**Background**

A builder of vertical machining centres needs a 24-tool disc-type magazine with a double-ended change arm for a mid-range machine. Operators now lose cutting time at every tool change. The magazine hangs on a bracket beside the spindle, inside the machine's interlocked enclosure.

**Goals**

- Hold 24 BT40 tools of up to 70 mm diameter in neighbouring places.
- Carry tools of up to 6 kg, with the centre of mass up to 130 mm from the gauge line, and 100 kg in all, however they are distributed.
- Exchange two tools in 2 s, not counting the spindle's clamping time.
- Bring up the next tool in 0.8 s, turning either way.
- Keep every tool held if power or air fails, and let a fitter move the arm home by hand.
- A broken sensor wire must never permit an arm move or the spindle's release.

**Constraints**

- The bracket's face is vertical. It takes four M16 screws at 220 mm (vertical) × 68 mm, with an 18 mm vertical keyway on the pattern's centre line.
- At the change position the spindle's axis is 389 mm out from that face and 576 mm sideways from the keyway. Its gauge line is 196 mm below the middle of the screw pattern.
- With the arm parked and no tools: at most 1,100 mm along the spindle's axis, 650 mm towards the spindle and 950 mm out from the bracket.
- At most 350 kg with oil, without tools.
- Supplies: 3 × 220 V at 60 Hz through two reversing contactors, 1.1 kW of motors in all; 24 V DC; air at 6 bar. No servo axis is free.
- Chips and coolant mist reach the magazine.
- 600 a year. Cost matters as much as speed: this is a middle-priced product.

The designer's answer:

Places count from the disc's axis: x points down on the machine, y towards the spindle and z out from the bracket, with y = 0 at the mouths of the stored pots.

**What the tools demand**

1. **Design load.** I take 7 kg at 150 mm and 120 kg in all, which leaves a reserve over the brief. If 17 such tools sit side by side, their common centre lies about 110 mm off the disc's axis, so the disc must lift 1,177 N × 0.11 m = 130 N m before friction. Twelve side by side need more, 163 N m, but cause less friction.

2. **Arm stroke.** A BT40 taper is 65.4 mm long and its pull stud adds 35 mm. The pot's drive key stands 8 mm proud. That makes 108.4 mm to clear, so the stroke is 115 mm.

**Fitting disc, arm and spindle together**

3. **Pots lie across the spindle's axis and tilt at the change place.** A disc parallel to the spindle would need no tilting. But even with Ø70 tools touching, its pot circle is 70 / sin 7.5° = 536 mm. Half a pot (33) and an arm reach of 270 bring that to 839 mm towards the spindle, against 650. With the disc on edge, that direction holds mainly the pots' length and the cam box behind them.

4. **Pot circle Ø620.** Neighbours stand 620 × sin 7.5° = 80.9 mm apart, which leaves 10.9 mm between Ø70 tools.

5. **Arm 540 mm between grippers.** The tilted pot stands at y 142 and the spindle at y 682, so the arm turns at y 412. It parks square to the line between them, clear of both.

**Stopping a disc with a contactor**

6. **A two-roller driver walks through a 24-slot ring.** Plain gearing would be simpler. But at half a driver turn per pot, a stop 15° off would leave a pot 1.25°, or 6.8 mm, out of place. Here the rollers lock a tooth's round head for 15° to each side of rest. The rollers run on a radius of 190 × sin 7.5° = 24.8 mm.

7. **400 W brake motor and 1:40 worm box.** They give about 58 N m at 43 rpm, so half a turn takes 0.70 s. In mid-index the leverage is 165.2 / 24.8, which makes about 380 N m at the disc. I estimate 230 N m for the bunched load on a greased track, and 84 more to speed up.

8. **Pot support.** Lower pots slide on two heels over six acetal strips; upper pots rest on the disc's rim. Each strip is fixed at its middle screw and grows along slots at its ends.

**Turning a pot down and back**

9. **An air cylinder, 50 × 55, moves a grooved block.** The groove takes the pot's tail roller along, so one cylinder serves all 24 pots. The hard case is lifting a tool back to level: 7 kg at 269 mm from the hinge is 18.5 N m. At 6 bar the full bore pushes 1,178 N. On the roller's 24 mm offset that is 28 N m, before the groove's slant adds leverage. A pilot check valve traps the air that holds the pot level.

10. **Pots of PA6-GF30, moulded round a C45 ring.** Four sprung balls in the ring hold the pull stud. Plastic alone would be a poor seat for balls and threaded plugs.

**Five arm moves from one motor**

11. **Cams instead of cylinders.** Separate air drives would have 0.4 s for each of five moves, including valve and sensor delays. They would also have to stop the swing: two 7 kg tools at 270 mm have 1.02 kg m², which is 55 J at 594°/s. Cams bring the arm to rest smoothly and fix the sequence.

12. **Swing.** A globoidal cam drives a turret with six Ø20 rollers. The 180° turn takes 110° of cam, and the arm with its tools (about 1.2 kg m²) needs about 73 N m to speed up. Eccentric bearing caps move the cam ±0.13 mm to take out play.

13. **Stroke.** A face cam rocks a ductile-iron lever of 114:262, so 115 mm of stroke needs only 50 mm at the cam roller. The output shaft slides in the turret's spline and in a Ø50 bronze bush.

14. **550 W gearmotor at 172 rpm, with 1:5 bevel gears.** The camshaft turns at 34.4 rpm: 1.74 s a turn.

**Keeping hold of a tool in mid-air**

15. **Sprung fingers, locked while the arm is out.** Powered grippers would need air through a turning, sliding shaft. A spring of about 50 N lets the flange snap in, but speeding up a 7 kg tool takes 7 × 61 × 0.27 = 115 N sideways. On the finger's 31° face that pushes back with about 190 N. So a safety pin drops behind each finger once the arm leaves the cam box's nose.

16. **Materials.** The arm is 7075 to keep inertia low. The grippers are C45 with hardened ridges.

**Making 600 a year**

- Body (GJL-300), cam case, lid, motor mount, turret sleeve and front support: sand-cast iron. A welded body would need its rim, posts, cheeks and lugs jigged every time. Casting asks for draft, root fillets and machining stock on the seats.
- Disc: cast A356, turned and drilled.
- Pots and A380 pot holders, 14,400 a year each: moulding and die casting, with even walls and draft.
- Cams and turret: 31CrMoV9, nitrided. Index ring: 42CrMo4, nitrided.
- Shafts, caps and fingers: turned, and ground where they run.
- White covers: DC01 sheet, laser cut, bent or rolled, powder coated.
- Bought: motors, worm box, bevel set, bearings, cam followers, cylinder, valve, chain, sensors, seals and terminal box.

**Order of assembly**

1. Into the case: blind cap, camshaft with face cam and bevel gear, lever, globoidal cam, turret, collar and output shaft.
2. Front support, sealing cord, lid and open cap. Grind the cap shims, then turn both caps until the turret has no play.
3. Motor mount, pinion, motor, sprockets, chain and sensors.
4. Onto the body: wear strips, steady rollers, disc shaft, driver, index gearmotor, cylinder, tilt block and valve.
5. Pots onto the disc, and the disc onto its shaft.
6. Terminal box, cam box on its two locating pins, cables and covers.
7. Stop bolt, then the arm. Align it to pot and spindle before clamping its taper rings.

**Check against the brief**

| Target | Verdict |
|---|---|
| 24 tools of Ø70 | Met: 80.9 mm between centres |
| 6 kg at 130 mm, 100 kg in all | To be tested: sized for 7 kg at 150 mm and 120 kg, but the track's friction is an estimate |
| Exchange in 2 s | To be tested: 1.74 s for one camshaft turn at full speed, with the pot tilted beforehand; the motor also stops in each of the three dwells. Three stops of 9° add up to 0.13 s, which leaves 0.13 s for three starts |
| Next tool in 0.8 s | To be tested: 0.70 s at full speed, which leaves 0.1 s for the motor's start and stop |
| Tools held without power or air | To be tested: spring brakes, check valve, ball detents and locked fingers |
| Arm home by hand | Met: brake lever, and a hexagon on the motor, where 130 N m at the camshaft is only 130 / 50 = 2.6 N m before losses |
| Broken sensor wire | To be tested: with the brake sensor alone at the clamp dwell, a break in its wire would let the arm run on and leave a tool in an unclamped spindle. So two sensors show each dwell: the brake sensor with the home sensor in park, and with the unclamp sensor at the unclamp and clamp dwells, for which the signal plate has an extra tab. The control lets the arm start or the spindle release only while both are on, and the first to come on stops the motor. That is 9° before the dwell's middle, and the brake takes up to 9°, so the arm stops inside the dwell, which reaches 10° to each side. The tab also passes the home sensor in mid-swing, so that sensor may stop the motor only after the clamp dwell. The unclamp and clamp dwells look alike to the sensors, so the control must count them, and after a power cut in mid-change it lets the arm start only once it has been wound home by hand. A break in the sensors' common supply stops the motor too, as it runs only while the disc's counter sensor is on, which it is whenever the disc rests |
| Bracket and spindle position | Met: M16 holes at 220 × 68 mm with an 18 mm key midway; the spindle's axis is 389 mm out and 682 − 106 = 576 mm sideways, its gauge line 406 − 210 = 196 mm below the pattern's middle |
| 1,100 × 650 × 950 mm | Met: 987 × 564 × 843, over motor, dust cover, keys and eye bolt |
| 350 kg | Met by estimate: about 290 kg; to be weighed |
| 1.1 kW, two contactors, no servo | Met: 950 W; sensors and valve coils take 24 V DC, and the cylinder air at 6 bar |
| Chips and mist | To be tested: covers, wipers and seals |
| Middle price | Not costed: castings, cams and bought parts must be priced at 600 a year before release, and the builder must be asked for a target price |

**Trade-offs I accept**

- The track needs monthly grease. Dry, with 120 kg bunched, I estimate 320 N m plus 84 to speed up, which is over the drive's rating. Whether the grease lasts a month in coolant mist must be tested, and the builder has yet to agree to the interval.
- The camshaft's margin is thin: an estimated 130 of 138 N m with two 7 kg tools. This stays open until the torque is measured over a whole turn, before release: a 750 W motor would break the 1.1 kW limit, so an overload would call for new cam curves or a slower turn, for which the 2 s leave little room.
- At full speed each dwell would last only 97 ms, so the camshaft stops there and waits for the spindle's clamp.
- The cam box holds 13 litres of oil.
- The tilt cylinder can be removed only with the cam box lifted off.

design.py (build123d, millimetres) builds the pieces and their assembly, and ends with product, the parts list, where each made piece names the folder of its shop programs. Its other words: bodies: what moves as one, the first standing still; joins: how the copies of a body hold; joints: a tree, each at 0 in the pose drawn; stops: copies that meet at the end of a range; couples: gears, screws, belts and cables; followers: pushed along until they touch; springs: their two ends; order: each copy with the way it comes from, and how far; show: about six seconds of the product at work; stands: false if it is held, hung or bolted down; mounted: what a wall, door or bench holds; pushed: stays until it is moved on; part_of: the larger machine; carries: the load of its use; yearly: how many are made in a year; spec: the ratings, loads, sizes and flows of such a product; drives: what moves each axis; tools: tool points with their payload; unit: two parts of one bought reducer or screw; harnesses: wires and cables with their ends, holds and runs, cut to length; fills: oil, gas, sand, potting or vacuum in a vessel, not drawn. Part 1 of 6:

FILE: design.py
"""24-pot BT40 disc tool magazine with cam box and double arm, standing on its mounting face."""
import math
from functools import cache

from build123d import *


# ---------------------------------------------------------------- sizes
# Places count from the disc's axis, y = 0 at the pots' mouths. On the machining centre +x points down.
AXIS_Z = 394
SHEET, COVER_SHEET, BRACKET_SHEET = 1.52, 1.9, 3.04
K5, N7, H9 = 0.012, 0.025, 0.02  # a pressed bearing ring's shaft is so much over size; its housing, and a key, are so much under
COARSE = {3: 0.5, 4: 0.7, 5: 0.8, 6: 1, 8: 1.25, 10: 1.5, 12: 1.75, 16: 2}  # pitches of ISO 261
G1_8, G1_4, G1_2, G3_4 = 9.73, 13.16, 20.96, 26.44  # pipe threads of ISO 228
PIPE = {G1_8: 0.907, G1_4: 1.337, G1_2: 1.814, G3_4: 1.814}
DRILL_POINT = math.tan(math.radians(31)) / 2  # its height, in diameters
DRAFT, STOCK, ROOT_R = 1.5, 4, 3  # of sand castings: degrees, machining stock, fillets
PIN_SLOT, PIN_PLAY = 1, 0.02  # a dowel that only sets the angle stands in a slot: the distance of its centres, and the play across it

# Body
RIM_R, RIM_CAST_R, RIM_IN_R, RIM_Y = 361, 359, 349, 84  # the shroud lies on pads at RIM_R
PLATE_Y, PARTING_Y, BODY_BACK = 160, 170, 172  # the back's pads are machined to BODY_BACK
BOSS_R, BOSS_ROOT_Y, HOOP_R = 56, 150, 277  # the back thickens from a ring rib to the boss that carries the disc
FOOT_X0, FOOT_X1, FOOT_Y, SOLE_Z, FOOT_DRAFT = -25, 362, 40, -389, 1
FOOT_WALL, FOOT_RIB_X, SOLE = 12, 260, 28
FOOT_HOLES = [(x, y) for x in (100, 320) for y in (72, 140)]  # M16, for the column bracket
KEY_Y, KEY_XS, KEY_W, KEY_L, KEY_H, KEY_SEAT = 106, (130, 290), 18, 50, 11, 6
GAP, THROAT_HALF, THROAT_X0, THROAT_X1 = 36, 25, 238, 296  # half the opening that pot 1 swings through, and its narrow end for the pot's ears
POST_TOP, POST_FOOT, POST_X, GUARD_X, GUARD_T = -41, -102, 375, 350, 4.76
CHIN_X, CHIN_Y0, CHIN_Y1, CHIN_HALF = 378, 134, 177, 89
SEAT_X, SEAT_Y1, SEAT_HALF, STOP_X = 366, 240, 58, 358
SEAT_SLEEVE = (8.4, 11, 6)  # takes the screw's preload off the nylon: inside, outside, length
CHEEK_HALF, CHEEK_STEP_Y = 67, 204  # the cheeks are thicker under the stop seat's screws
CHEEK_Z, CHEEK_Y = 50, 262
EYE_Y, EYE_Z, EYE_D = 200, 386, 35
BOSS_Y, TRACK_Y, SHOULDER_Y, SPIGOT_D = 132, 150, 142, 50

# Shroud and covers
SHROUD_R, SHROUD_Y0, BAND_Y, BAND_GAP = RIM_R + SHEET, 3, 41, 8
HOOD_Y0, HOOD_Y1, HOOD_FROM, HOOD_TO = 174, 474, 15, 138
ROD_FLATS, ROD_RELIEF = 14.287, (6.2, -2.5)
TRIM_GRIP = 0.2  # each lip of an edge trim is so much closer than the sheet
HATCH_ANGLE, HATCH_W, HATCHES = 18, 70, [(73, 353), (69, 437)]
COVER_X, COVER_Y0, COVER_TOP = FOOT_X1 + COVER_SHEET, 206, 131
NUMBER_R, NUMBER_Y, BADGE_R, BADGE_D = 275, 28, 245, 34

# Disc and pots
POTS, POT_R, POT_D, POT_L = 24, 310, 66, 103
PITCH = 360 / POTS
GAUGE_D, TAPER, TAPER_L = 44.45, 7 / 24, 65.4  # BT40 socket
TOOL_KG, TOOL_REACH = 7, 150  # the heaviest tool, and its centre of mass from the gauge line: 10.3 N m
HINGE_R, HINGE_Y, TAIL_OUT, TAIL_BACK, TAIL_D = 287, 119, 25, 24, 18  # the tail roller lies outside and behind the hinge
TAIL_LAND, TAIL_CROWN, TAIL_LEAD = 18, 0.4, 1
HEEL_OUT, HEEL_PROUD, HEEL_LEAD = 23.5, 0.8, (1, 0.3)  # a heel on each ear slides on the wear strips; its edges fall away
EAR_IN, EAR_OUT, PIN_D, POT_SHAFT_D, UNDER_HEAD, POT_WALL = 12.5, 20.5, 8, 7.96, 0.6, 3.6
DETENT_Z, DETENT_R, BALL_D, DETENT_SPRING = 90, 9.5, 8, 9.1  # the balls bear on the 45 degree shoulder of a BT40 pull stud
DETENT_COIL = (1.2, 8)  # the detent spring's wire and outside
RING_D, RING_L, RING_BORE, PLUG_L, PLUG_HOLE, PILOT_D = 54, 18, 15.5, 9, 12.5, 5.2
PLUG_HEAD, PLUG_SEAT, PLUG_SOCKET = 12, 0.8, (5, 3)  # a plug's head stops on a spot face in the ring; its socket's flats and depth
POT_REST = (31, 49)  # by this rib the upper pots lie on the disc's rim
POT_RIBS, POT_RIB = (10, 19, 33, 47, 61), (2.4, 4.2)  # from the mouth; thick at the tip and at the root
EAR_ROOT_HALF = 18  # each ear's root is blended so far to both sides
POT_FILLET, RING_FILLET, RECESS_FILLET = POT_WALL / 2, 1.2, 1  # between walls, at the roots of the ring ribs, and in the ears' recesses
RIB_FOOT, RIB_EDGE = 0.8, 0.4  # the long ribs flare into barrel and rings; the rings' edges are broken
DISC_D, DISC_BACK, DISC_WEB, REGISTER_R, HOLDER_SCREW_R = 546, 84, 12, 232, 248
HUB_Y0, HUB_Y1, HUB_BORE, DISC_PARTING, WEB_FRONT = 44, 110, 72, 82, DISC_BACK - DISC_WEB - 1.6
SHAFT_Y0, SHAFT_Y1, SHAFT_FLANGE, SHAFT_FLANGE_Y, TAB_W, TAB_FLOOR = 32, 164, 100, 117, 7, 17.5
HOLDER_BASE, HOLDER_HALF, HOLDER_FOOT, HOLDER_WEB, DIE_STOCK = DISC_BACK - HINGE_Y, 12.3, 22, 3.5, 0.5
HOLDER_PIN, INDEX_PIN = (4, 12, 8), (8, 24, 12)  # dowels: diameter, length, depth in the disc
TRACK_R, TRACK_W, TRACK_H, TRACK_GAP = 333, 18, 16, 5.7  # the wear strips leave so many degrees open to each side of pot 1
TRACK_R0, TRACK_R1 = TRACK_R - TRACK_W / 2, TRACK_R + TRACK_W / 2
STRIPS, STRIP_JOINT, STRIP_RAMP = 6, 0.2, (4, 0.8)  # degrees between two strips; the length and drop of the ramp at each end
STRIP_ANGLE = (360 - 2 * TRACK_GAP + STRIP_JOINT) / STRIPS
STRIP_SCREW_ANGLE, STRIP_SLOT, STRIP_FLOOR, GREASE_ANGLE, GREASE_D = 24, 2, 8, 5, 4
DROOP = 0.6  # degrees by which a lower pot sinks onto the strips, and by which it hangs in the tilt block's groove

# Index drive: two followers on the driver walk through 24 slots
DRIVER_Z, INDEX_ROLLER_D, INDEX_PLAY, DRIVER_D, DRIVER_T = -190, 19, 0.1, 74, 14
CRANK = -DRIVER_Z * math.sin(math.radians(PITCH / 2))
INDEX_DWELL, INDEX_BLEND = 15, 55  # to each side of the driver's rest: the followers lock a tooth's round head; one has reached its straight slot
INDEX_Y0, INDEX_Y1, INDEX_R, INDEX_BORE_R, INDEX_SCREW_R, INDEX_LEAD = 121, 137, 200, 130, 142, 1.5
DRIVER_Y, WORM_FACE_Y = 138, 200
WORM_HALF, WORM_HUB, WORM_CENTRES, WORM_BORE, WORM_SPIGOT_D, WORM_SCREW_R, WORM_THREAD = 43.5, 46, 50, 25, 70, 42.5, 14  # worm box 050
B14_FLANGE_D, B14_SPIGOT_D, B14_SCREW_R = 105, 70, 42.5  # IEC 71 B14
ADAPTER_T, ADAPTER_R, ADAPTER_EDGE = 9.53, 95, 13  # the worm box's adapter plate lies on three posts, and comes off from behind
WORM_Y, ADAPTER_Y = WORM_FACE_Y + WORM_HALF, WORM_FACE_Y - ADAPTER_T
DRIVER_BOSS, DRIVER_ROOM, PILOT_Y = 78, 82, 180  # behind PILOT_Y the bearing's boss centres the adapter plate
DRIVER_BEARING, DRIVER_BORE, DRIVER_CAST_BORE = (30, 62, 16), 54, 44  # 6206; its boss is cast hollow
DRIVER_KEY = (8, 8.5, WORM_Y - DRIVER_Y - 35, WORM_Y - DRIVER_Y + 35)  # the keyway's width, floor and ends
HOME_ANGLE, FLAG_D, FLAG_NECK, FLAG_GUARD_HALF, FLAG_GUARD_H = 135, 60, 6, 46, 35

# Tilt drive: ISO 15552 cylinder 50 x 55
TILT_STROKE, CYLINDER_X, CYLINDER_Y, SLIDE_Y = 55, 101, 209, 182
CYLINDER_HALF, TIE_RODS, END_CAP, PORT_Z = 32.5, 46.5, 34, 22
CYLINDER_L, ROD_SHOULDER, ROD_THREAD = 106 + TILT_STROKE, 37 + TILT_STROKE, 32
ROD_SETTING, ROD_NUT_H, ROD_SPANNER = 4, 8, 17  # turned by its flats, the rod sets the tilt block so far each way
FORK_IN, FORK_OUT = TAIL_D / 2 + 0.35, TAIL_D / 2 + 0.25  # the flanks of the tilt block's groove, from the roller's centre
FORK_TIP, FORK_SLANT, FORK_LAG = -8, 20, 0.7  # the tilted pot's roller lies FORK_LAG further out in the groove
TILT_TRAVEL = TAIL_OUT + TAIL_BACK + FORK_LAG  # short of the stroke, so that the air presses the pot onto its stop
PLATE_X1, PLATE_HALF, PLATE_T, HEAD_ROOM = 285, 38, 12, 35
HEEL_ROOM_X, HEEL_ROOM_H = 262, 5.5  # under the plate, for the heels of the tilting pot
GUIDE_LIP, GUIDE_H, WING_HALF, WING_T, TILT_HALF = 3, 16, 24, 8, 12
TAIL_R, TAIL_Y = HINGE_R + TAIL_OUT, HINGE_Y + TAIL_BACK
TILTED_Y, GAUGE_X = HINGE_Y + POT_R - HINGE_R, HINGE_R + HINGE_Y  # the tilted pot's axis and mouth

# Arm
REACH, STROKE, GRIP_SWING = 270, 115, 90
ARM_X, ARM_Y, ARM_T, ARM_HALF_W, ARM_HALF_L = 411, TILTED_Y + REACH, 23, 39, 217
HOOK_BACK, HOOK_TIP, LAP_FROM, LAP_T = 50, 317, 172, 9
LAP_RELIEF = 0.4  # the gripper seats on the arm's end alone, and its tongue stays clear of the lap's end
FLANGE_R, GROOVE_R, GROOVE_Z = 31.7, 27, 11.6  # BT40 flange 63, V groove 16.6 from the gauge line
DRIVE_KEY, SPINDLE_KEY = 15.9, 30  # for the BT40 holder's 16.1 drive slot; room for the spindle's key
KEY_T, KEY_BACK, RIDGE_GAP = 7, 47, 31  # the gripper's key; its pocket and the gap in the ridge end so far from the tool's axis
FINGER_X, FINGER_D, FINGER_NECK, FINGER_TIP, FINGER_TRAVEL = 20, 16, 229, 245, 8  # a passing flange pushes the finger in by 7.5, a seated one by 0.9
FINGER_HEAD = (17, 22)  # wide and thick: it bears on both rims of the holder's flange
FINGER_ROD, FINGER_BUSH_D, FINGER_BUSH_L, BOND_GAP, WIPER_W, PIN_WIPER_D = 14, 20, 30, 0.05, 3, 10
FINGER_BUSH_Y = ARM_HALF_L - WIPER_W - FINGER_BUSH_L
FINGER_STEP, FINGER_LEAD, FINGER_O_RING = FINGER_BUSH_Y + FINGER_TRAVEL + 1, 0.8, (17.6, 24, 25.5)
FINGER_RELIEF = (15, FINGER_NECK - 2, FINGER_NECK)
FINGER_SEAT, FINGER_SHOULDER = 62, 95  # the spring's two ends
LOCK_Y, LOCK_TRAVEL, LIMIT_Y = 41, 8, 108
LOCK_FLOOR, FINGER_TAIL, VENT_D = 10, LOCK_Y + 11.2, 2  # the safety pin frees the finger 2.5 before the arm is home
SAFETY_BORE, SAFETY_PIN_D, LOCKING_D = 6, 5.95, 45
FINGER_LAND, FINGER_WEDGE = 4, [(1, 50), (-1, 31)]  # side and angle of the lead-in, and of the face that holds the tool
FINGER_FLAT = (4.4, LIMIT_Y - 4, LIMIT_Y + 4 + FINGER_TRAVEL)  # for the limit plate's peg: floor, from, to
FINGER_SPRING, SAFETY_SPRING = (1.6, 13, 9, 43), (1, 12, 7, 36)  # wire, outside, active coils, free length
LOCK_SEAT, LOCK_ROOF = 22, 41  # the safety spring's two ends
LOCK_BORE, COVER_BORE = 20, 21  # the arm alone guides the safety pin's head: the cover clears it wherever its screws put it

# Cam box
NOSE_X, NOSE_Y, NOSE_TOP, CASE_BOTTOM, SUPPORT_X = 375, 287, 88, -70, 402
CASE_X0, CASE_X1, CASE_Y0, CASE_Y1, CASE_TOP, SUMP = -102, 335, 245, 472, 300, -100
WALL, LID_T, CASE_DRAFT, SPOT = 9, 12, 1, 4.5  # the flask parts at NOSE_Y; seats in the drafted walls are SPOT deep
LID_Y, CAP_BOSS, LID_BOSS = CASE_Y1 + LID_T, 124, 25
LID_EDGE, LID_RIM = 2.5, 28  # from the case's outline: the lid's raw edge stays clear of the front support's flange
CORD_D, CORD_GROOVE, CORD_INSET, CORD_BEND = 2.5, (3.2, 1.95), 7.7, 7.8  # the lid lies on the iron, and a cord in the rim seals it
FLOOR_Y, CASE_END = CASE_Y0 + 1, CASE_X0 + 2  # the cast walls lie behind their machined seats
CASE_OUTLINE = [(CASE_END, SUMP), (115, SUMP), (145, CASE_BOTTOM), (400, CASE_BOTTOM), (400, NOSE_TOP), (CASE_X1, NOSE_TOP), (CASE_X1, 110),
                (190, CASE_TOP), (CASE_END, CASE_TOP)]
CASE_EARS = [(-60, 320), (100, 320), (200, -92), (290, -92)]
LID_BOSSES = [(120, 287), (-20, 287), (-87, 287), (-87, 222), (-87, 78), (-87, -87), (5, -87), (108, -87), (230, -57), (362, -57), (362, 75),
              (306, 126), (243, 208)]
LID_PINS, LID_PIN_D = [(-55, 287), (290, -57)], 8  # the lid has a round hole for the first, and for the second a slot that points at it
CASE_PIN, CASE_PIN_SHANK, CASE_PIN_LAND = (7.99, 10), (6, 9), 1.6  # DIN 6321, 8: a round and a diamond pin locate the case
CASE_PIN_HOLE, CASE_PIN_OFFSET = 8.03, 16  # beside two of the screws that hold it
CAM_X, CAM_Z, CAM_W, CAM_HUB, CAM_RIM, CAM_WEB = 50, 150, 60, 72, 164, 22  # globoidal cam
CAM_D, CAM_RIM_W, TRACK_PLAY = 240, 80, 0.06  # in the gripping dwells the rim's shoulders bear on two rollers 120 degrees apart
CAM_NOTCH = (26, 99, 22)  # beside the park dwell's rib, where the turret's rollers are put in: width, floor's radius, from the middle
TURRET_ROLLER_D, TURRET_R, TURRET_ROLLER_W, TURRET_D = 20, 42, 13, 86
THROAT = TURRET_D / 2 + 1
FACE_CAM_R, FACE_CAM_Y0, FACE_CAM_Y1, GROOVE_DEPTH = 130, 324, 350, 14
PIVOT_X, PIVOT_Z, LEVER_L, LEVER_SHORT, LEVER_BEND = 168, 259, 262, 114, 17
LEVER_Y0, LEVER_Y1, LEVER_HUB_Y0, LEVER_HUB_Y1, NEEDLE_SEAT = 351, 369, 335, 385, 16.2
THRUST_T, LEVER_PLAY = 4, 0.3  # the lever's thrust bearings, and its end play between them
LIFT_ROLLER_D, SHIFT_ROLLER_D = 22, 24
LEVER_HALF = math.degrees(math.asin(STROKE / 2 / LEVER_L))
COLLAR_X, COLLAR_L = PIVOT_X - STROKE / 2, 44
SPLINE_D, SPLINE_ROOT, SPLINE_W, SPLINE_TIP, SPLINE_FLOOR = 34, 28, 7, 33.8, 13.4  # ISO 14, 6 x 28 x 34
OIL_Z, BUSH_Z, BUSH_L = -15, -40, 50  # in the front support
SEAL_GROOVE, SEAL_LAND, OUTPUT_WIPER = (58, 12.5, 18.8), 50.4, (60, 5)  # ISO 5597 groove 50 x 58 x 6.3; the wiper's seat
SPLINE_L = 44  # of the turret's spline behind its rollers
SPLINE_START, SPLINE_END, RUN_OUT = 68, CAM_X - SPLINE_L - STROKE - 0.3, 6
PAD_X, SLEEVE_X, SLEEVE_HALF, SLEEVE_L, SUPPORT_L = -122, -134, 60, 38, 42
SIGHT_CORE = 20  # the sight glass's boss is cast hollow
DRAIN_BOSS, DRAIN_RISE = 34, 22  # the oval boss on the nose reaches so far above the drain
CAP_D, SLEEVE_D, SUPPORT_D, MOUNT_D, PIVOT_FOOT, PIVOT_TIP, FIT, ECCENTRIC = 85, 100, 80, 58, 20, 30, 0.03, 0.5  # bores in case and lid
MODULE, PINION_TEETH, GEAR_TEETH, TOOTH_FACE, PINION_Y, MOTOR_X = 2.5, 15, 75, 20, 291, -188
PINION_BACK, PINION_BORE, PINION_HUB, GEAR_BACK, GEAR_WEB = 110, 16, 32, 31, 10  # the backs count from the cones' apex
GEAR_SHIM, SHIM_D, SLEEVE_TRAVEL = FACE_CAM_Y0 - PINION_Y - GEAR_BACK, 140, 2  # the shim sets the wheel, and the sleeve the pinion
MOTOR_FLANGE_D, MOTOR_SPIGOT_D, MOTOR_SCREW_R = 160, 110, 65  # IEC flange 160
CAP_SPIGOT, CAP_SEAT = 28, 10  # a camshaft bearing lies between these depths under the face of case or lid
CAP_FLANGE, CAP_SHIM, GREASE_RING = 120, 1.5, 0.3
LEAD_IN, LEAD_ANGLE = 2.5, 30  # at the mouth of each bore that an O-ring enters
PINION_SEAT, PINION_END, GEAR_BORE = CAM_X - CASE_X0 + 3 + SLEEVE_TRAVEL, CAM_X - MOTOR_X - 6 - SLEEVE_TRAVEL, 68
SWINGS = [(10, 65, GRIP_SWING), (125, 235, 180), (295, 350, -GRIP_SWING)]  # cam angle from, to, and the arm's turn
LIFTS = [(85, 145, 1), (215, 275, -1)]  # cam angle from, to, and the share of the stroke
DWELLS = [0, (SWINGS[0][1] + LIFTS[0][0]) / 2, (LIFTS[1][1] + SWINGS[2][0]) / 2]  # park, unclamp, clamp: the middles of three dwells of 20 degrees
CHAIN_PITCH, CHAIN_LINKS, SPROCKET_TEETH, CHAIN_Y, CHAIN_ANGLE = 6.35, 92, 24, 503, -20  # 25H chain
CHAIN_CENTRES = (CHAIN_LINKS - SPROCKET_TEETH) / 2 * CHAIN_PITCH
SPROCKET_R = CHAIN_PITCH / 2 / math.sin(math.pi / SPROCKET_TEETH)
SIGNAL_Y, SENSOR_GAP, SENSOR_PLATE_Y, TOOTH_W, TENSIONER_D, STUD_FLATS = 514, 0.5, 524, 2.8, 31, 19.05
STUD_HEXAGON, STUD_RELIEF, STUD_GROOVE = 7.9, (7.8, -3, 0), (9, SIGNAL_Y - LID_Y + 0.2, SIGNAL_Y - LID_Y + 1.35)  # DIN 6799, 9
DUST_R, DUST_H, DUST_WALL, DUST_DRAFT, DUST_RIM = 68, 72, 3, 3, 14
# A sensor is on only over a dog, so a broken wire permits nothing. All three dogs pass the brake sensor: a dog's edge stops the motor,
# which runs on to the dog's middle. A second sensor is on in each dwell, and stops the motor if the brake sensor's wire is broken: the long dog
# reaches the home sensor in park and the unclamp sensor at unclamping, and a tab reaches the unclamp sensor at clamping.
# In mid-swing the tab also passes the home sensor, but the brake sensor is off there
DOG_ANGLE, DOG_OVER, LONG_DOG, SIGNAL_HUB_R = 18, 6, DWELLS[1] / 2, 22
SIGNAL_RING = (39.5, 43.5)  # carries the tab, and runs 2.5 clear of the inner and the outer sensors' faces
SIGNALS = [(r, LONG_DOG - dwell) for r, dwell in zip((50, 50, 33), DWELLS)]  # radius and angle of the home, unclamp and brake sensors
CAM_SENSOR_L = 22  # short sensors keep the cover 126 from the spindle's axis

# Terminal box and valve
BOX_X, BOX_Z, BOX_W, BOX_L, BOX_H, BOX_WALL = -255, -40, 150, 220, 60, 3
TERMINALS, TERMINAL_PITCH, TERMINAL_H, RAIL_HALF = 36, 5.2, 28, 104
MOTOR_CABLE, SENSOR_CABLE, SMALL_CABLE, GLAND_SEAL = 7, 4.5, 2.8, 1  # flat seals and gaskets are drawn without their squeeze
VALVE_X, VALVE_Y, VALVE_Z = 175, 176, -190

# ---------------------------------------------------------------- places
RIGHT, LEFT, BACK, FRONT, UP, DOWN = (1, 0, 0), (-1, 0, 0), (0, 1, 0), (0, -1, 0), (0, 0, 1), (0, 0, -1)
AXIS = Pos(0, 0, AXIS_Z)


def place(x, y, z, way):
    """A place whose own z axis points the given way."""
    return Location(Plane((x, y, z), BACK if way[0] else RIGHT, way))


def polar(r, angle, about=(0, 0)):
    return about[0] + r * math.cos(math.radians(angle)), about[1] + r * math.sin(math.radians(angle))


def station(angle):
    """A turn about the disc's axis, anticlockwise from pot 1 as seen from the front."""
    return Rot(0, -angle, 0)


def on_face(y, points, way):
    return [place(x, y, z, way) for x, z in points]


def circle_of(centre, r, count, start=0, z=0):
    return [centre * Pos(*polar(r, start + 360 / count * k), z) for k in range(count)]


def spokes(centre, count, start=0):
    return [centre * Rot(0, 0, start + 360 / count * k) for k in range(count)]


def radial(r, angle, z=0):
    """A place on a cylinder about z, its own z axis pointing outward."""
    return Rot(0, 0, angle) * place(r, 0, z, RIGHT)


def each(outer, inner):
    return [a * b for a in outer for b in inner]


def seen_from(origin, places):
    return [origin.inverse() * p for p in places]


FLIP = Rot(180, 0, 0)
STATIONS = [station(PITCH * k) for k in range(POTS)]
POT_AT = each(STATIONS, [place(POT_R, 0, 0, BACK)])
POT_PINS = [place(HINGE_R - POT_R, EAR_OUT, HINGE_Y, BACK), place(TAIL_R - POT_R, EAR_OUT, TAIL_Y, BACK)]  # hinge, tail roller
CLIP_AT = Pos(0, 0, -2 * EAR_OUT - 0.9)
CLIP_GROOVE = (6, CLIP_AT.position.Z - 0.05, CLIP_AT.position.Z + 0.75)  # DIN 6799, 6
DETENTS = [radial(DETENT_R, 90 * k, DETENT_Z) for k in range(4)]
RING_HOLES = [radial(RING_D / 2, 90 * k) for k in range(4)]
BALL_SEAT, BALL_TRAVEL = 2.85, 2.4  # from the ball's centre to its spring; the stud's knob lifts it by 2
BALL_LIP = (DETENT_R ** 2 + (RING_BORE / 2) ** 2 - (BALL_D / 2) ** 2) / (2 * DETENT_R)
BALL_HOLE_DEPTH = RING_D / 2 - BALL_LIP + DRILL_POINT * math.sqrt(RING_BORE ** 2 - 4 * BALL_LIP ** 2)  # to the drill's point
PLUG_AT = Pos(0, 0, BALL_SEAT + DETENT_SPRING + PLUG_L)
PLUG_SEATS, PLUG_HEAD_H = each(RING_HOLES, [Pos(0, 0, -PLUG_SEAT)]), DETENT_R + PLUG_AT.position.Z - RING_D / 2 + PLUG_SEAT
HOLDER_AT, HOLDER_PIN_AT = each(STATIONS, [Pos(HINGE_R, HINGE_Y, 0)]), place(-25, HOLDER_BASE, 17.5, FRONT)
HOLDER_PINS = each(HOLDER_AT, [HOLDER_PIN_AT * FLIP])
HOLDER_WASHERS = each(STATIONS, [place(HOLDER_SCREW_R, DISC_BACK - DISC_WEB, 0, FRONT)])
DISC_AT = place(0, 0, 0, BACK)
NUMBER_SCREWS = circle_of(place(0, NUMBER_Y, 0, FRONT), 268, 6)
SHAFT_SCREWS = circle_of(place(0, BOSS_Y - 6, 0, FRONT), 39, 6, 30)
DISC_BEARINGS = [place(0, y, 0, BACK) for y in (HUB_Y1 - 18, HUB_Y0)]
INDEX_AT = place(0, INDEX_Y0, 0, BACK)
INDEX_SCREWS = circle_of(place(0, INDEX_Y1 - 9, 0, BACK), INDEX_SCREW_R, 6, 30)
INDEX_PIN_AT = INDEX_AT * Pos(INDEX_SCREW_R, 0, 0)
HOME_DOG = station(HOME_ANGLE) * place(INDEX_SCREW_R, INDEX_Y1, 0, BACK)
STEADY_AT = circle_of(place(0, DRIVER_Y, 0, FRONT), INDEX_BORE_R - LIFT_ROLLER_D / 2 - 0.1, 6)
STEADY_NUTS = each(STEADY_AT, [Pos(0, 0, -13) * FLIP])
KEY_AT = [place(x, KEY_Y, SOLE_Z + KEY_SEAT, DOWN) for x in KEY_XS]
FOOT_BOLTS = [place(x, y, SOLE_Z, DOWN) for x, y in FOOT_HOLES]
EYE_AT = Pos(0, EYE_Y, EYE_Z)
STRIP_AT = [station(TRACK_GAP - STRIP_JOINT / 2 + STRIP_ANGLE * (k + 0.5)) * place(0, TRACK_Y, 0, FRONT) for k in range(STRIPS)]
STRIP_SCREWS = [Rot(0, 0, STRIP_SCREW_ANGLE * k) * Pos(TRACK_R, 0, STRIP_FLOOR) for k in (-1, 0, 1)]
STRIP_GREASE = Pos(*polar(TRACK_R, GREASE_ANGLE), TRACK_H)
TRACK_SCREWS = each(STRIP_AT, STRIP_SCREWS)
TRACK_NIPPLE = on_face(BODY_BACK, [tuple((STRIP_AT[-1] * STRIP_GREASE).position)[::2]], BACK)[0]  # feeds the face of a loaded strip
DRIVER_AT = place(0, DRIVER_Y, DRIVER_Z, BACK)
FOLLOWER_AT = circle_of(FLIP, CRANK, 2)
FOLLOWER_SET_SCREWS = [radial(DRIVER_D / 2, a, DRIVER_T / 2) for a in (0, 180)]
WORM_AT, ADAPTER_AT = place(0, WORM_Y, DRIVER_Z, BACK), place(0, ADAPTER_Y, DRIVER_Z, BACK)
WORM_INPUT = place(-90, WORM_CENTRES, 0, RIGHT)  # IEC 71 B14 input
INDEX_MOTOR_AT, INDEX_MOTOR_LEAD = WORM_AT * WORM_INPUT * Rot(0, 0, 90), place(88, 56, -72, BACK)
WORM_SCREWS = circle_of(ADAPTER_AT * FLIP, WORM_SCREW_R, 4, 45)
ADAPTER_SCREWS = circle_of(ADAPTER_AT, ADAPTER_R, 3, 90, ADAPTER_T)
INDEX_MOTOR_SCREWS = circle_of(WORM_AT * WORM_INPUT, B14_SCREW_R, 4, 45, 7)
COUNTER_AT = WORM_AT * Pos(0, 0, WORM_HALF)
COUNTER_SCREWS = [Pos(*polar(WORM_SCREW_R, a), COVER_SHEET) for a in (45, 135)]
FLAG_PIN = Pos(-8, 0, -7)
FLAG_GUARD_FEET = [Pos(*polar(WORM_SCREW_R, a)) for a in (225, 315)]
FLAG_GUARD_TIE = place(-FLAG_GUARD_HALF, 10, FLAG_GUARD_H / 2, LEFT)
COUNTER_SENSOR = place(0, 48, 16, BACK)
DISC_SENSORS = [COUNTER_AT * COUNTER_SENSOR * Pos(0, 0, -17), HOME_DOG * Pos(0, 0, 5)]  # counter, home; 1 off their flags
DISC_SENSOR_NUTS = [*each([COUNTER_AT * COUNTER_SENSOR], [Pos(0, 0, -COVER_SHEET) * FLIP, Pos()]), HOME_DOG * Pos(0, 0, BODY_BACK - INDEX_Y1)]

CYLINDER_AT = place(CYLINDER_X, CYLINDER_Y, 0, RIGHT)
CYLINDER_SCREWS = [Pos(x * TIE_RODS / 2, y * TIE_RODS / 2, PLATE_T) for x in (-1, 1) for y in (-1, 1)]  # ISO cylinder front 50
CYLINDER_PORTS = [place(0, -CYLINDER_HALF, z, FRONT) for z in (-PORT_Z, PORT_Z - CYLINDER_L)]
REED_AT = [place(0, -30, z, FRONT) for z in (-53, -103)]
SLIDE_SCREWS = on_face(SLIDE_Y - 6.5, [(x, z) for x in (168, 225) for z in (-17, 17)], BACK)
GUIDE_AT = [place(PLATE_X1 - 68, SLIDE_Y, 0, BACK) * Rot(0, 0, a) for a in (0, 180)]
GUIDE_SCREWS = [Pos(x, 31, GUIDE_H) for x in (-50, 50)]
ROD_END = place(CYLINDER_X + ROD_SHOULDER + ROD_SETTING + ROD_NUT_H - TAIL_R, CYLINDER_Y - TAIL_Y, 0, LEFT)
SEAT_SCREWS = [place(SEAT_X + SEAT_SLEEVE[2], 192, z, RIGHT) for z in (-50, 50)]
STOP_AT = place(STOP_X, TILTED_Y + POT_D / 2, 0, BACK)
VALVE_AT = place(VALVE_X, VALVE_Y, VALVE_Z, BACK)
VALVE_SCREWS = [Pos(x, 0, 22) for x in (-26, 26)]
VALVE_PORTS = [place(-9, -17.5, 11, FRONT), place(9, -17.5, 11, FRONT), place(0, 17.5, 11, BACK)]  # 2, 4 and supply
VALVE_EXHAUSTS = [place(x, 17.5, 11, BACK) for x in (-17, 17)]
TEE_AT, (THROTTLE_AT, LOCK_VALVE_AT) = VALVE_AT * VALVE_PORTS[1], each([CYLINDER_AT], CYLINDER_PORTS)
TEE_BRANCH, PILOT_PORT = place(0, 18, 13, BACK), Pos(16, 0, 30)  # the pilot hose's ends on the tee and on the lock valve

RIM_PADS, PAD_HALF = range(35, 261, 45), 3
SHROUD_SCREWS = [station(a) * place(SHROUD_R, 120, 0, RIGHT) for a in RIM_PADS[1:]]
BAND_SCREWS = [station(a) * place(SHROUD_R, 49, 0, RIGHT) for a in (94, 180, 264)]
END_SCREW = station(348) * place(RIM_R - SHEET, 75, 0, LEFT)  # holds the shroud's lower end to the post from inside, over a washer
END_WASHER = END_SCREW * Pos(0, 0, -2 * SHEET - 1)
GUARD_SCREWS = [place(FOOT_X1, y, POST_TOP + GUARD_T, UP) for y in (95, 120)]
HOOD_RODS = [(40, 330), (-105, 322), (-178, 288), (-242, 240)]
HATCH_AT = [station(a) * Pos(0, y, 0) for a, y in HATCHES]
BOX_COVER_SCREWS = [place(COVER_X, 252, 48, RIGHT), place(348, LID_Y + COVER_SHEET, 78, BACK)]  # the second is in the lid's rim
TILT_COVER_SCREWS = [place(COVER_X, 252, -48, RIGHT), *on_face(BODY_BACK + COVER_SHEET, [(345, -142), (345, -205)], BACK)]

CAM_AT = place(CAM_X, ARM_Y, CAM_Z, FRONT)
CAMSHAFT_AT = place(CAM_X, ARM_Y, CAM_Z, BACK)
CAP_AT = [place(CAM_X + ECCENTRIC, CASE_Y0, CAM_Z, FRONT), place(CAM_X + ECCENTRIC, LID_Y, CAM_Z, BACK)]
CAP_BORE, CAP_SCREW_R = Pos(-ECCENTRIC, 0, 0), 52
CAP_SCREWS = circle_of(Pos(), CAP_SCREW_R, 4, 45, CAP_SHIM + 3.5)
CAM_BEARINGS = each(CAP_AT, [CAP_BORE * Pos(0, 0, -CAP_SPIGOT)])
FACE_CAM_AT = place(CAM_X, FACE_CAM_Y1, CAM_Z, FRONT)
PIVOT_AT, PIVOT_SOCKET = place(PIVOT_X, LEVER_HUB_Y0 - THRUST_T, PIVOT_Z, BACK), place(PIVOT_X, CASE_Y1, PIVOT_Z, FRONT)
GEAR_AT = place(CAM_X, PINION_Y, CAM_Z, BACK)  # bevel gears have their origin at the cones' apex
GEAR_SCREWS = circle_of(place(CAM_X, PINION_Y + GEAR_BACK - GEAR_WEB, CAM_Z, FRONT), 42, 6, 30)
PINION_AT = place(CAM_X, PINION_Y, CAM_Z, LEFT)
MOUNT_AT = place(CASE_X0, PINION_Y, CAM_Z, LEFT)
PINION_SLEEVE_AT, PINION_SET_SCREW = MOUNT_AT * Pos(0, 0, SLEEVE_TRAVEL), radial(PINION_HUB / 2, 0, PINION_BACK - 8)
PINION_BEARINGS = [PINION_SLEEVE_AT * Pos(0, 0, z) for z in (3, 44)]
MOUNT_SCREWS = [Pos(x, y, 12) for x in (-22, 22) for y in (-58, 58)]
MOUNT_SET_SCREW = radial(50, 90, 30 + SLEEVE_TRAVEL)
MOTOR_AT = place(MOTOR_X, PINION_Y, CAM_Z, RIGHT)
ARM_MOTOR_LEAD = place(98, -60, -150, FRONT)
MOTOR_SCREWS = circle_of(MOTOR_AT, MOTOR_SCREW_R, 4, 45, 12)
TURRET_AT = place(CAM_X, ARM_Y, 0, RIGHT)
TURRET_ROLLERS = [radial(TURRET_R, 60 * k) for k in range(6)]
TURRET_BEARINGS = [TURRET_AT * Pos(0, 0, z) for z in (-82, -126)]
TURRET_SET_SCREWS = circle_of(Pos(), 32, 6, 0, 15)
SLEEVE_AT = place(PAD_X, ARM_Y, 0, LEFT)
SLEEVE_SCREWS = [Pos(x, y, 18) for x in (-47, 47) for y in (-47, 47)]
TURRET_NIPPLE = Pos(33, 0, 18)  # over the turret's bearings, which lie above the oil
SUPPORT_AT = place(NOSE_X, ARM_Y, 0, RIGHT)
SUPPORT_OIL_HOLE, BUSH_OIL_HOLE = radial(SUPPORT_D / 2, 0, OIL_Z), radial(30, 0, OIL_Z - BUSH_Z)
SUPPORT_SCREWS = circle_of(Pos(), 61, 4, 45, 8)
LEVER_AT = place(PIVOT_X, LEVER_Y1, PIVOT_Z, FRONT) * Rot(0, 0, -90 - LEVER_HALF)
LEVER_BEARINGS = [place(PIVOT_X, y, PIVOT_Z, BACK) for y in (LEVER_HUB_Y0 + NEEDLE_SEAT - 16, LEVER_HUB_Y1 - NEEDLE_SEAT)]
THRUST_BEARINGS = [PIVOT_AT, place(PIVOT_X, LEVER_HUB_Y1 + LEVER_PLAY, PIVOT_Z, BACK)]
LIFT_ROLLER = Pos(*polar(LEVER_SHORT, -LEVER_BEND), LEVER_Y1 - LEVER_Y0)
SHIFT_ROLLER = Pos(LEVER_L, 0, 0) * FLIP
CASE_SCREWS = on_face(NOSE_Y, CASE_EARS, BACK)
CASE_PINS = on_face(CASE_Y0, [(x, z - math.copysign(CASE_PIN_OFFSET, z)) for x, z in CASE_EARS[::3]], BACK)
DIAMOND_AT = Location(Plane(CASE_PINS[0].position, CASE_PINS[1].position - CASE_PINS[0].position, BACK))  # its x points at the round pin
LID_SCREWS, LID_PIN_AT = on_face(LID_Y - 8, LID_BOSSES, BACK), on_face(LID_Y, LID_PINS, BACK)
LID_SLOT_AT = Location(Plane(LID_PIN_AT[1].position, LID_PIN_AT[0].position - LID_PIN_AT[1].position, BACK))
OIL_PLUGS = [place(90, HATCHES[1][1], CASE_TOP - SPOT, UP), place(NOSE_X + 4, 322, -20, RIGHT)]  # filler, drain
NOSE_PLUGS = [place(NOSE_X + OIL_Z, y, CASE_BOTTOM + SPOT, DOWN) for y in (ARM_Y - 20, ARM_Y + 20)]
SIGHT_AT = place(113, HATCHES[0][1], CASE_TOP - SPOT, UP)  # while oil shows in it, the bevel gear dips by its whole face
BREATHER_AT = place(CASE_END + SPOT, 400, 255, LEFT)  # on top, as the box hangs on the machining centre
LIFTING_AT = place(5, 365, CASE_TOP + 23, UP)  # M12 for an eye bolt, over the cam box's centre of mass
CHAIN_AT = place(CAM_X, CHAIN_Y, CAM_Z, BACK) * Rot(0, 0, -CHAIN_ANGLE)
SPROCKET_SET_SCREW = radial(17, CHAIN_ANGLE, 10)
DUST_AT = CHAIN_AT * Pos(0, 0, LID_Y - CHAIN_Y)
SIGNAL_AT = DUST_AT * Pos(CHAIN_CENTRES, 0, 0)
SIGNAL_SCREWS = circle_of(Pos(), 14, 3, 0, SIGNAL_Y - LID_Y + COVER_SHEET)
SPROCKET_THREADS = circle_of(Pos(), 14, 3, 0, SIGNAL_Y - CHAIN_Y)
SENSOR_POSTS = [Pos(-48, y, 0) for y in (-42, 42)]
SENSOR_PLATE_AT = SIGNAL_AT * Pos(0, 0, SENSOR_PLATE_Y - LID_Y)
CAM_SENSOR_AT = SIGNAL_AT * Pos(0, 0, SIGNAL_Y - LID_Y + COVER_SHEET + SENSOR_GAP)
CAM_SENSORS = [Pos(*polar(r, a), 0) for r, a in SIGNALS]
DUST_SCREWS = [Pos(x, y, DUST_WALL) for x in (20, 150) for y in (-DUST_R - 8, DUST_R + 8)]
DUST_GLAND = Pos(80, DUST_R, 0) * Rot(DUST_DRAFT, 0, 0) * place(0, 0, 41, BACK)
TENSIONER_AT = DUST_AT * Pos(100, TENSIONER_D / 2 + 2.9 - SPROCKET_R, 0)
TENSIONER_SCREW = Pos(6, 0, 25)

ARM_AT = place(ARM_X, ARM_Y, 0, RIGHT)
ARM_ENDS = [Rot(0, 0, 0), Rot(0, 0, 180)]
ENDS_AT = each([ARM_AT], ARM_ENDS)
GRIPPER_SCREWS = [Pos(x, y, 0) * FLIP for x in (-28, -4) for y in (183, 206)]
GRIPPER_PIN = Pos(-16, 194.5, 0)
GRIPPER_KEY = Pos(7 - KEY_BACK, REACH, KEY_T)
FINGER_AT = place(FINGER_X, 0, ARM_T / 2, BACK)
FINGER_BUSH_AT, SAFETY_PIN_AT = FINGER_AT * Pos(0, 0, FINGER_BUSH_Y), Pos(FINGER_X, LOCK_Y, 0)
LOCK_AT, LIMIT_AT = Pos(FINGER_X, LOCK_Y, ARM_T), Pos(FINGER_X, LIMIT_Y, ARM_T)
LOCK_SCREWS = circle_of(Pos(), 14, 2, 0, 21)
PIN_VENTS = circle_of(Pos(), 4.5, 2, 90, LOCK_SEAT)
LIMIT_SCREWS = circle_of(Pos(), 10.5, 2, 0, 7.5)
ARM_CAP_SCREWS = circle_of(Pos(), 14, 6, 0, 57)

BOX_AT = place(BOX_X, BODY_BACK, BOX_Z, BACK)
BOX_SCREWS = [Pos(x, y, BOX_WALL) for x in (-45, 45) for y in (-98, 98)]
BOX_LID_SCREWS = [Pos(x * (BOX_W / 2 - 6), y * (BOX_L / 2 - 6), BOX_H + 4) for x in (-1, 1) for y in (-1, 1)]
RAIL_SCREWS = [Pos(0, y, BOX_WALL + 7) for y in (5 - RAIL_HALF, RAIL_HALF - 5)]
BOX_GLANDS = [place(BOX_W / 2, 27 * k, TERMINAL_H, RIGHT) for k in (-2, 2, -3, 3, 0, 1, -1)]
BOX_SOCKETS = [place(-BOX_W / 2, y, TERMINAL_H, LEFT) for y in (-48, 58, 5)]  # arm motor, index motor, signals
GLANDS = each([BOX_AT], BOX_GLANDS) + [DUST_AT * DUST_GLAND]  # in pairs: for a sensor's cable, a motor's, two small ones, three small ones
EARTH_AT = Pos(-35, -80, BOX_WALL + 6)
BODY_TIES = [place(-55, BODY_BACK, -52, BACK), place(-45, BODY_BACK, -88, BACK), place(40, BODY_BACK, -116, BACK) * Rot(0, 0, 45),
             place(68, BODY_BACK, -235, BACK) * Rot(0, 0, 90), place(160, BODY_BACK, -283, BACK), place(85, BODY_BACK, -104, BACK)]
CASE_TIES = [place(x, y, SUMP + SPOT, DOWN) * Rot(0, 0, 90) for x, y in ((-35, 440), (-35, 310), (-80, 272))]
TIE_POST = 30  # holds a cable one bend above its sensor's tail
TIE_POSTS, PLATE_TIE = [place(-100, BODY_BACK, 55, BACK) * Rot(0, 0, 90), place(-108, BODY_BACK, -96, BACK)], Pos(-48, 0, BRACKET_SHEET)
TIES = BODY_TIES + CASE_TIES + each(TIE_POSTS, [Pos(0, 0, TIE_POST)]) + [SENSOR_PLATE_AT * PLATE_TIE]

# ---------------------------------------------------------------- features
CUT = Mode.SUBTRACT
ON_BASE = (Align.CENTER, Align.CENTER, Align.MIN)
FACING = Plane.XZ  # sketches in x and z, as seen from the front
SIDE = Plane.YZ  # sketches in y and z, as seen from the arm


def block(x0, x1, y0, y1, z0, z1, mode=Mode.ADD):
    with Locations(((x0 + x1) / 2, (y0 + y1) / 2, (z0 + z1) / 2)):
        Box(abs(x1 - x0), abs(y1 - y0), abs(z1 - z0), mode=mode)


def boss(d, z0, z1, places=(Pos(),), mode=Mode.ADD):
    """A round boss from z0 to z1 along the axis of each place."""
    with Locations(*[p * Pos(0, 0, z0) for p in places]):
        Cylinder(d / 2, z1 - z0, align=ON_BASE, mode=mode)


def bore(d, z0, z1, places=(Pos(),)):
    boss(d, z0, z1, places, CUT)


def outline(points, radius=0):
    """A sketch through corners (u, v) or (u, v, radius)."""
    with BuildSketch(mode=Mode.PRIVATE) as sketch:
        with BuildLine():
            Polyline(*[p[:2] for p in points], close=True)
        make_face()
        for p in points:
            if r := p[2] if len(p) > 2 else radius:
                fillet(sketch.vertices().sort_by_distance((*p[:2], 0))[0], r)
    return sketch.sketch


def both_sides(points):
    """Half an outline with its mirror image about u = 0."""
    return points + [(-p[0], *p[1:]) for p in points[::-1]]


def oblong(u0, u1, v0, v1, radius=0):
    return outline([(u0, v0), (u1, v0), (u1, v1), (u0, v1)], radius)


def hexagon(flats):
    return outline([polar(flats / math.sqrt(3), 60 * k) for k in range(6)])


def slab(sketch, start, end, plane=Plane.XY, mode=Mode.ADD):
    """Extrudes a sketch between two values of z, or of y on FACING, or of x on SIDE."""
    way = Vector(*[abs(v) for v in plane.z_dir])
    extrude(Pos(way * start) * (plane * sketch), end - start, dir=way, mode=mode)


def turned(points, mode=Mode.ADD, at=Pos()):
    """Revolves an outline of (diameter, z) about z."""
    revolve(at * (FACING * outline([(p[0] / 2, *p[1:]) for p in points])), Axis.Z.located(at), mode=mode)


def stepped(start, steps, lead=0.5):
    """A shaft from z = start through steps of (diameter, z where it ends), both ends chamfered."""
    points, z = [], start
    for d, end in steps:
        points, z = points + [(d, z), (d, end)], end
    first, last = steps[0][0], steps[-1][0]
    turned([(0, start), (first - 2 * lead, start), (first, start + lead), *points[1:-1], (last, z - lead), (last - 2 * lead, z), (0, z)])


def curved(sketch, start, end, mode=Mode.ADD):
    """Sweeps a sketch of (radius, y) round the disc's axis, from one angle to another."""
    revolve(station(start) * sketch, Axis((0, 0, 0), FRONT), end - start, mode=mode)


def neck(root, z0, z1, radius=0):
    """A clip groove or a thread's relief in a shaft."""
    turned([(root, z0, radius), (root + 6, z0), (root + 6, z1), (root, z1, radius)], CUT)


def round_relief(root, z0, z1):
    """For the grinding wheel at a hardened shoulder."""
    neck(root, z0, z1, 0.49 * (z1 - z0))


def tap_drill(d, pitch=None):
    return round(d - (pitch or COARSE[d]) + 0.01, 1)


def turned_at(points, places, mode=Mode.ADD):
    with BuildPart(mode=Mode.PRIVATE) as feature:
        turned(points)
    with Locations(*places):
        add(feature.part, mode=mode)


def tap_hole(d, depth, places, top=0, pitch=None):
    """A blind thread, so deep under z = top of each place; the drill goes three pitches further."""
    core, end = tap_drill(d, pitch), top - depth
    floor = end - 3 * (pitch or COARSE[d])
    turned_at([(0, top), (d, top), (d, end), (core, end), (core, floor), (0, floor - DRILL_POINT * core)], places, CUT)


def lean(height, draft=DRAFT):
    """How far a drafted wall draws in over its height."""
    return abs(height) * math.tan(math.radians(draft))


def lead_in(d, places):
    """A cone at a bore's mouth, which squeezes an O-ring in."""
    turned_at([(0, 0), (d + 2 * lean(LEAD_IN, LEAD_ANGLE), 0), (d, -LEAD_IN), (0, -LEAD_IN)], places, CUT)


def drafted(sketch, start, end, plane=Plane.XY, mode=Mode.ADD, draft=DRAFT, edge=0):
    """Like slab, but it narrows from start to end, where its edge may be rounded."""
    way = Vector(*[abs(v) for v in plane.z_dir])
    for face in (Pos(way * start) * (plane * sketch)).faces():
        prism = Solid.extrude(face, way * (end - start))
        walls = [wall for wall in prism.faces() if abs(wall.normal_at().dot(way)) < 0.5]
        prism = prism.draft(walls, Plane(way * start, z_dir=way * (end - start)), draft)
        tip = prism.faces().sort_by(Axis((0, 0, 0), way * (end - start)))[-1]
        add(prism.fillet(edge, tip.edges()) if edge else prism, mode=mode)


def blended(plan, *lugs, radius=ROOT_R):
    """A sketch with others joined to it, and a fillet wherever two outlines cross."""
    with BuildSketch(mode=Mode.PRIVATE) as sketch:
        add([plan, *lugs])
        own = [Vector(v) for shape in (plan, *lugs) for v in shape.vertices()]
        fillet([v for v in sketch.vertices() if Vector(v) not in own], radius)
    return sketch.sketch

def circles(d, places=(Pos(),)):
    """A circle under each place, as seen along z."""
    with BuildSketch(mode=Mode.PRIVATE) as sketch:
        with Locations(*[(p.position.X, p.position.Y) for p in places]):
            Circle(d / 2)
    return sketch.sketch


def flank(half, height, edge=0):
    """One side of a cast rib or boss, from its top down into the wall that it stands on: drafted, with a fillet at the root."""
    root = half + lean(height)
    return [(half, height, edge), (root, -0.2, ROOT_R), (root + ROOT_R, -0.2), (root, -1)]


def cast_boss(d, height, places, edge=0, mode=Mode.ADD):
    turned_at([(0, height), *[(2 * p[0], *p[1:]) for p in flank(d / 2, height, edge)], (0, -1)], places, mode)


def cast_pad(sketch, height, places, mode=Mode.ADD):
    """Like cast_boss, for any rounded outline."""
    with BuildPart(mode=Mode.PRIVATE) as pad:
        slab(offset(sketch, ROOT_R + 0.5, mode=Mode.PRIVATE), -1, -0.2)
        drafted(sketch, -0.2, height)
        foot = Pos(0, 0, -0.2) * sketch
        fillet([edge for edge in pad.edges().group_by(Axis.Z)[2] if foot.distance_to(edge @ 0.5) < 0.1], ROOT_R)
    with Locations(*places):
        add(pad.part, mode=mode)


def cast_rib(width, height, start, end, places):
    """A round-topped rib along x of each place."""
    side = flank(width / 2, height, width / 3)
    rib = extrude(SIDE.offset(start) * outline(both_sides(side)), end - start, dir=RIGHT, mode=Mode.PRIVATE)
    with Locations(*places):
        add(rib)


def in_front(places):
    """Where places lie in a sketch on FACING."""
    return [(p.position.X, p.position.Z) for p in places]


def key_seat(width, floor, z0, z1):
    """A round-ended keyway on the +x side of a shaft."""
    extrude(SIDE.offset(floor) * Pos(0, (z0 + z1) / 2) * slot(z1 - z0 - width, width, 90), 20, mode=CUT)


def slot(centres, width, angle=0):
    with BuildSketch(mode=Mode.PRIVATE) as sketch:
        SlotCenterToCenter(centres, width, rotation=angle)
    return sketch.sketch


def pin_slot(d):
    """For a dowel that is free along x."""
    return slot(PIN_SLOT, d + PIN_PLAY)


def arc_slots(r, width, count, start, angle):
    """Slots on a circle, in which a piece is turned to set it."""
    with BuildSketch(mode=Mode.PRIVATE) as slots:
        for k in range(count):
            with BuildLine(mode=Mode.PRIVATE):
                arc = CenterArc((0, 0), r, start + 360 / count * k - angle / 2, angle)
            SlotArc(arc, width)
    return slots.sketch


def spline_section(play):
    """With play it is the shaft's, whose gaps have flat floors."""
    with BuildSketch(mode=Mode.PRIVATE) as sketch:
        if play:
            RegularPolygon(SPLINE_FLOOR, 6, False, 30)
        else:
            Circle(SPLINE_ROOT / 2)
        with PolarLocations(SPLINE_ROOT / 2, 6, 30):
            Rectangle(10, SPLINE_W - play)
        Circle((SPLINE_TIP if play else SPLINE_D) / 2, mode=Mode.INTERSECT)
    return sketch.sketch


def modified_sine(t):
    t = min(max(t, 0), 1)
    if t > 0.5:
        return 1 - modified_sine(1 - t)
    if t < 1 / 8:
        return (math.pi * t - math.sin(4 * math.pi * t) / 4) / (4 + math.pi)
    return (2 + math.pi * t - 9 / 4 * math.sin((math.pi + 4 * math.pi * t) / 3)) / (4 + math.pi)


def swing(cam):
    """The arm's turn from park, at a cam angle."""
    return 180 * (cam // 360) + sum(turn * modified_sine((cam % 360 - a) / (b - a)) for a, b, turn in SWINGS)


def rock(cam):
    """The lift lever's turn from park, at a cam angle."""
    return 2 * LEVER_HALF * sum(share * modified_sine((cam % 360 - a) / (b - a)) for a, b, share in LIFTS)


def indexed(driver):
    """The disc's turn at a driver angle: one pot in each half turn, and none in the dwell."""
    pots = round(driver / 180)
    turn = driver - 180 * pots
    blend = 1 - min(max((INDEX_BLEND - abs(turn)) / (INDEX_BLEND - INDEX_DWELL), 0), 1) ** 3
    across, along = polar(CRANK, PITCH / 2 + (abs(turn) - PITCH / 2) * blend)
    return PITCH * pots + math.copysign(PITCH / 2 - math.degrees(math.atan2(across, -DRIVER_Z - along)), turn)


def bevel_point(teeth, mate, along, above):
    """(diameter, z) of a point that lies a share along the pitch cone from its apex, and so many modules above it."""
    cone, length = math.atan2(teeth, mate), MODULE / 2 * math.hypot(teeth, mate)
    return (2 * along * (length * math.sin(cone) + above * MODULE * math.cos(cone)),
            along * (length * math.cos(cone) - above * MODULE * math.sin(cone)))


TOE = 1 - TOOTH_FACE / (MODULE / 2 * math.hypot(PINION_TEETH, GEAR_TEETH))
SHIFT, BACKLASH, PRESSURE = 0.3, 0.08, math.radians(20)


def cut_bevel_teeth(teeth, mate, shift, start):
    """Straight bevel teeth: the involute gap on the back cone runs toward the apex."""
    cone = math.atan2(teeth, mate)
    pitch_r = MODULE * teeth / 2 / math.cos(cone)
    base_r = pitch_r * math.cos(PRESSURE)
    first, tip = max(base_r, pitch_r + (shift - 1.05) * MODULE), pitch_r + (shift + 1.1) * MODULE
    flank = []
    for r in [pitch_r + (shift - 1.25) * MODULE, *[first + (tip - first) * (k / 7) ** 1.5 for k in range(8)]]:
        roll = math.acos(min(base_r / r, 1))
        half = ((math.pi / 4 - shift * math.tan(PRESSURE)) * MODULE + BACKLASH / 2) / pitch_r + math.tan(roll) - roll - math.tan(PRESSURE) + PRESSURE
        flank.append((r * math.cos(half) - pitch_r, r * math.sin(half)))
    other = [(u, -v) for u, v in flank]
    with BuildSketch(mode=Mode.PRIVATE) as gap:
        with BuildLine():
            Spline(*flank[1:])
            Polyline(flank[-1], (2 * MODULE, 0), other[-1])
            Spline(*other[1:])
            Polyline(other[1], other[0], flank[0], flank[1])
        make_face()
    sections = []
    for along in (TOE - 0.02, 1.02):
        d, z = bevel_point(teeth, mate, along, 0)
        plane = Plane((d / 2, 0, z), (math.cos(cone), 0, -math.sin(cone)), (math.sin(cone), 0, math.cos(cone)))
        sections.append(plane * scale(gap.face(), along, about=(0, 0, 0), mode=Mode.PRIVATE))
    cutter = loft(sections, ruled=True, mode=Mode.PRIVATE)
    with PolarLocations(0, teeth, start):
        add(cutter, mode=CUT)


# ---------------------------------------------------------------- body and skin
def foot_pockets():
    """The foot's two cored rooms, as seen from the front."""
    with BuildSketch() as pockets:
        add(oblong(140, FOOT_X1 - FOOT_WALL, SOLE_Z + SOLE, -222))
        Circle(SHROUD_R + FOOT_WALL, mode=CUT)
        add(oblong(FOOT_RIB_X - 5, FOOT_RIB_X + 5, SOLE_Z, 0), mode=CUT)
        fillet(pockets.vertices(), 5)
    return pockets.sketch


def foot_cores():
    with BuildPart() as cores:
        drafted(foot_pockets(), PARTING_Y, FOOT_Y + FOOT_WALL, FACING, draft=0.5)
        fillet(cores.edges().group_by(Axis.Y)[0], ROOT_R)
    return cores.part
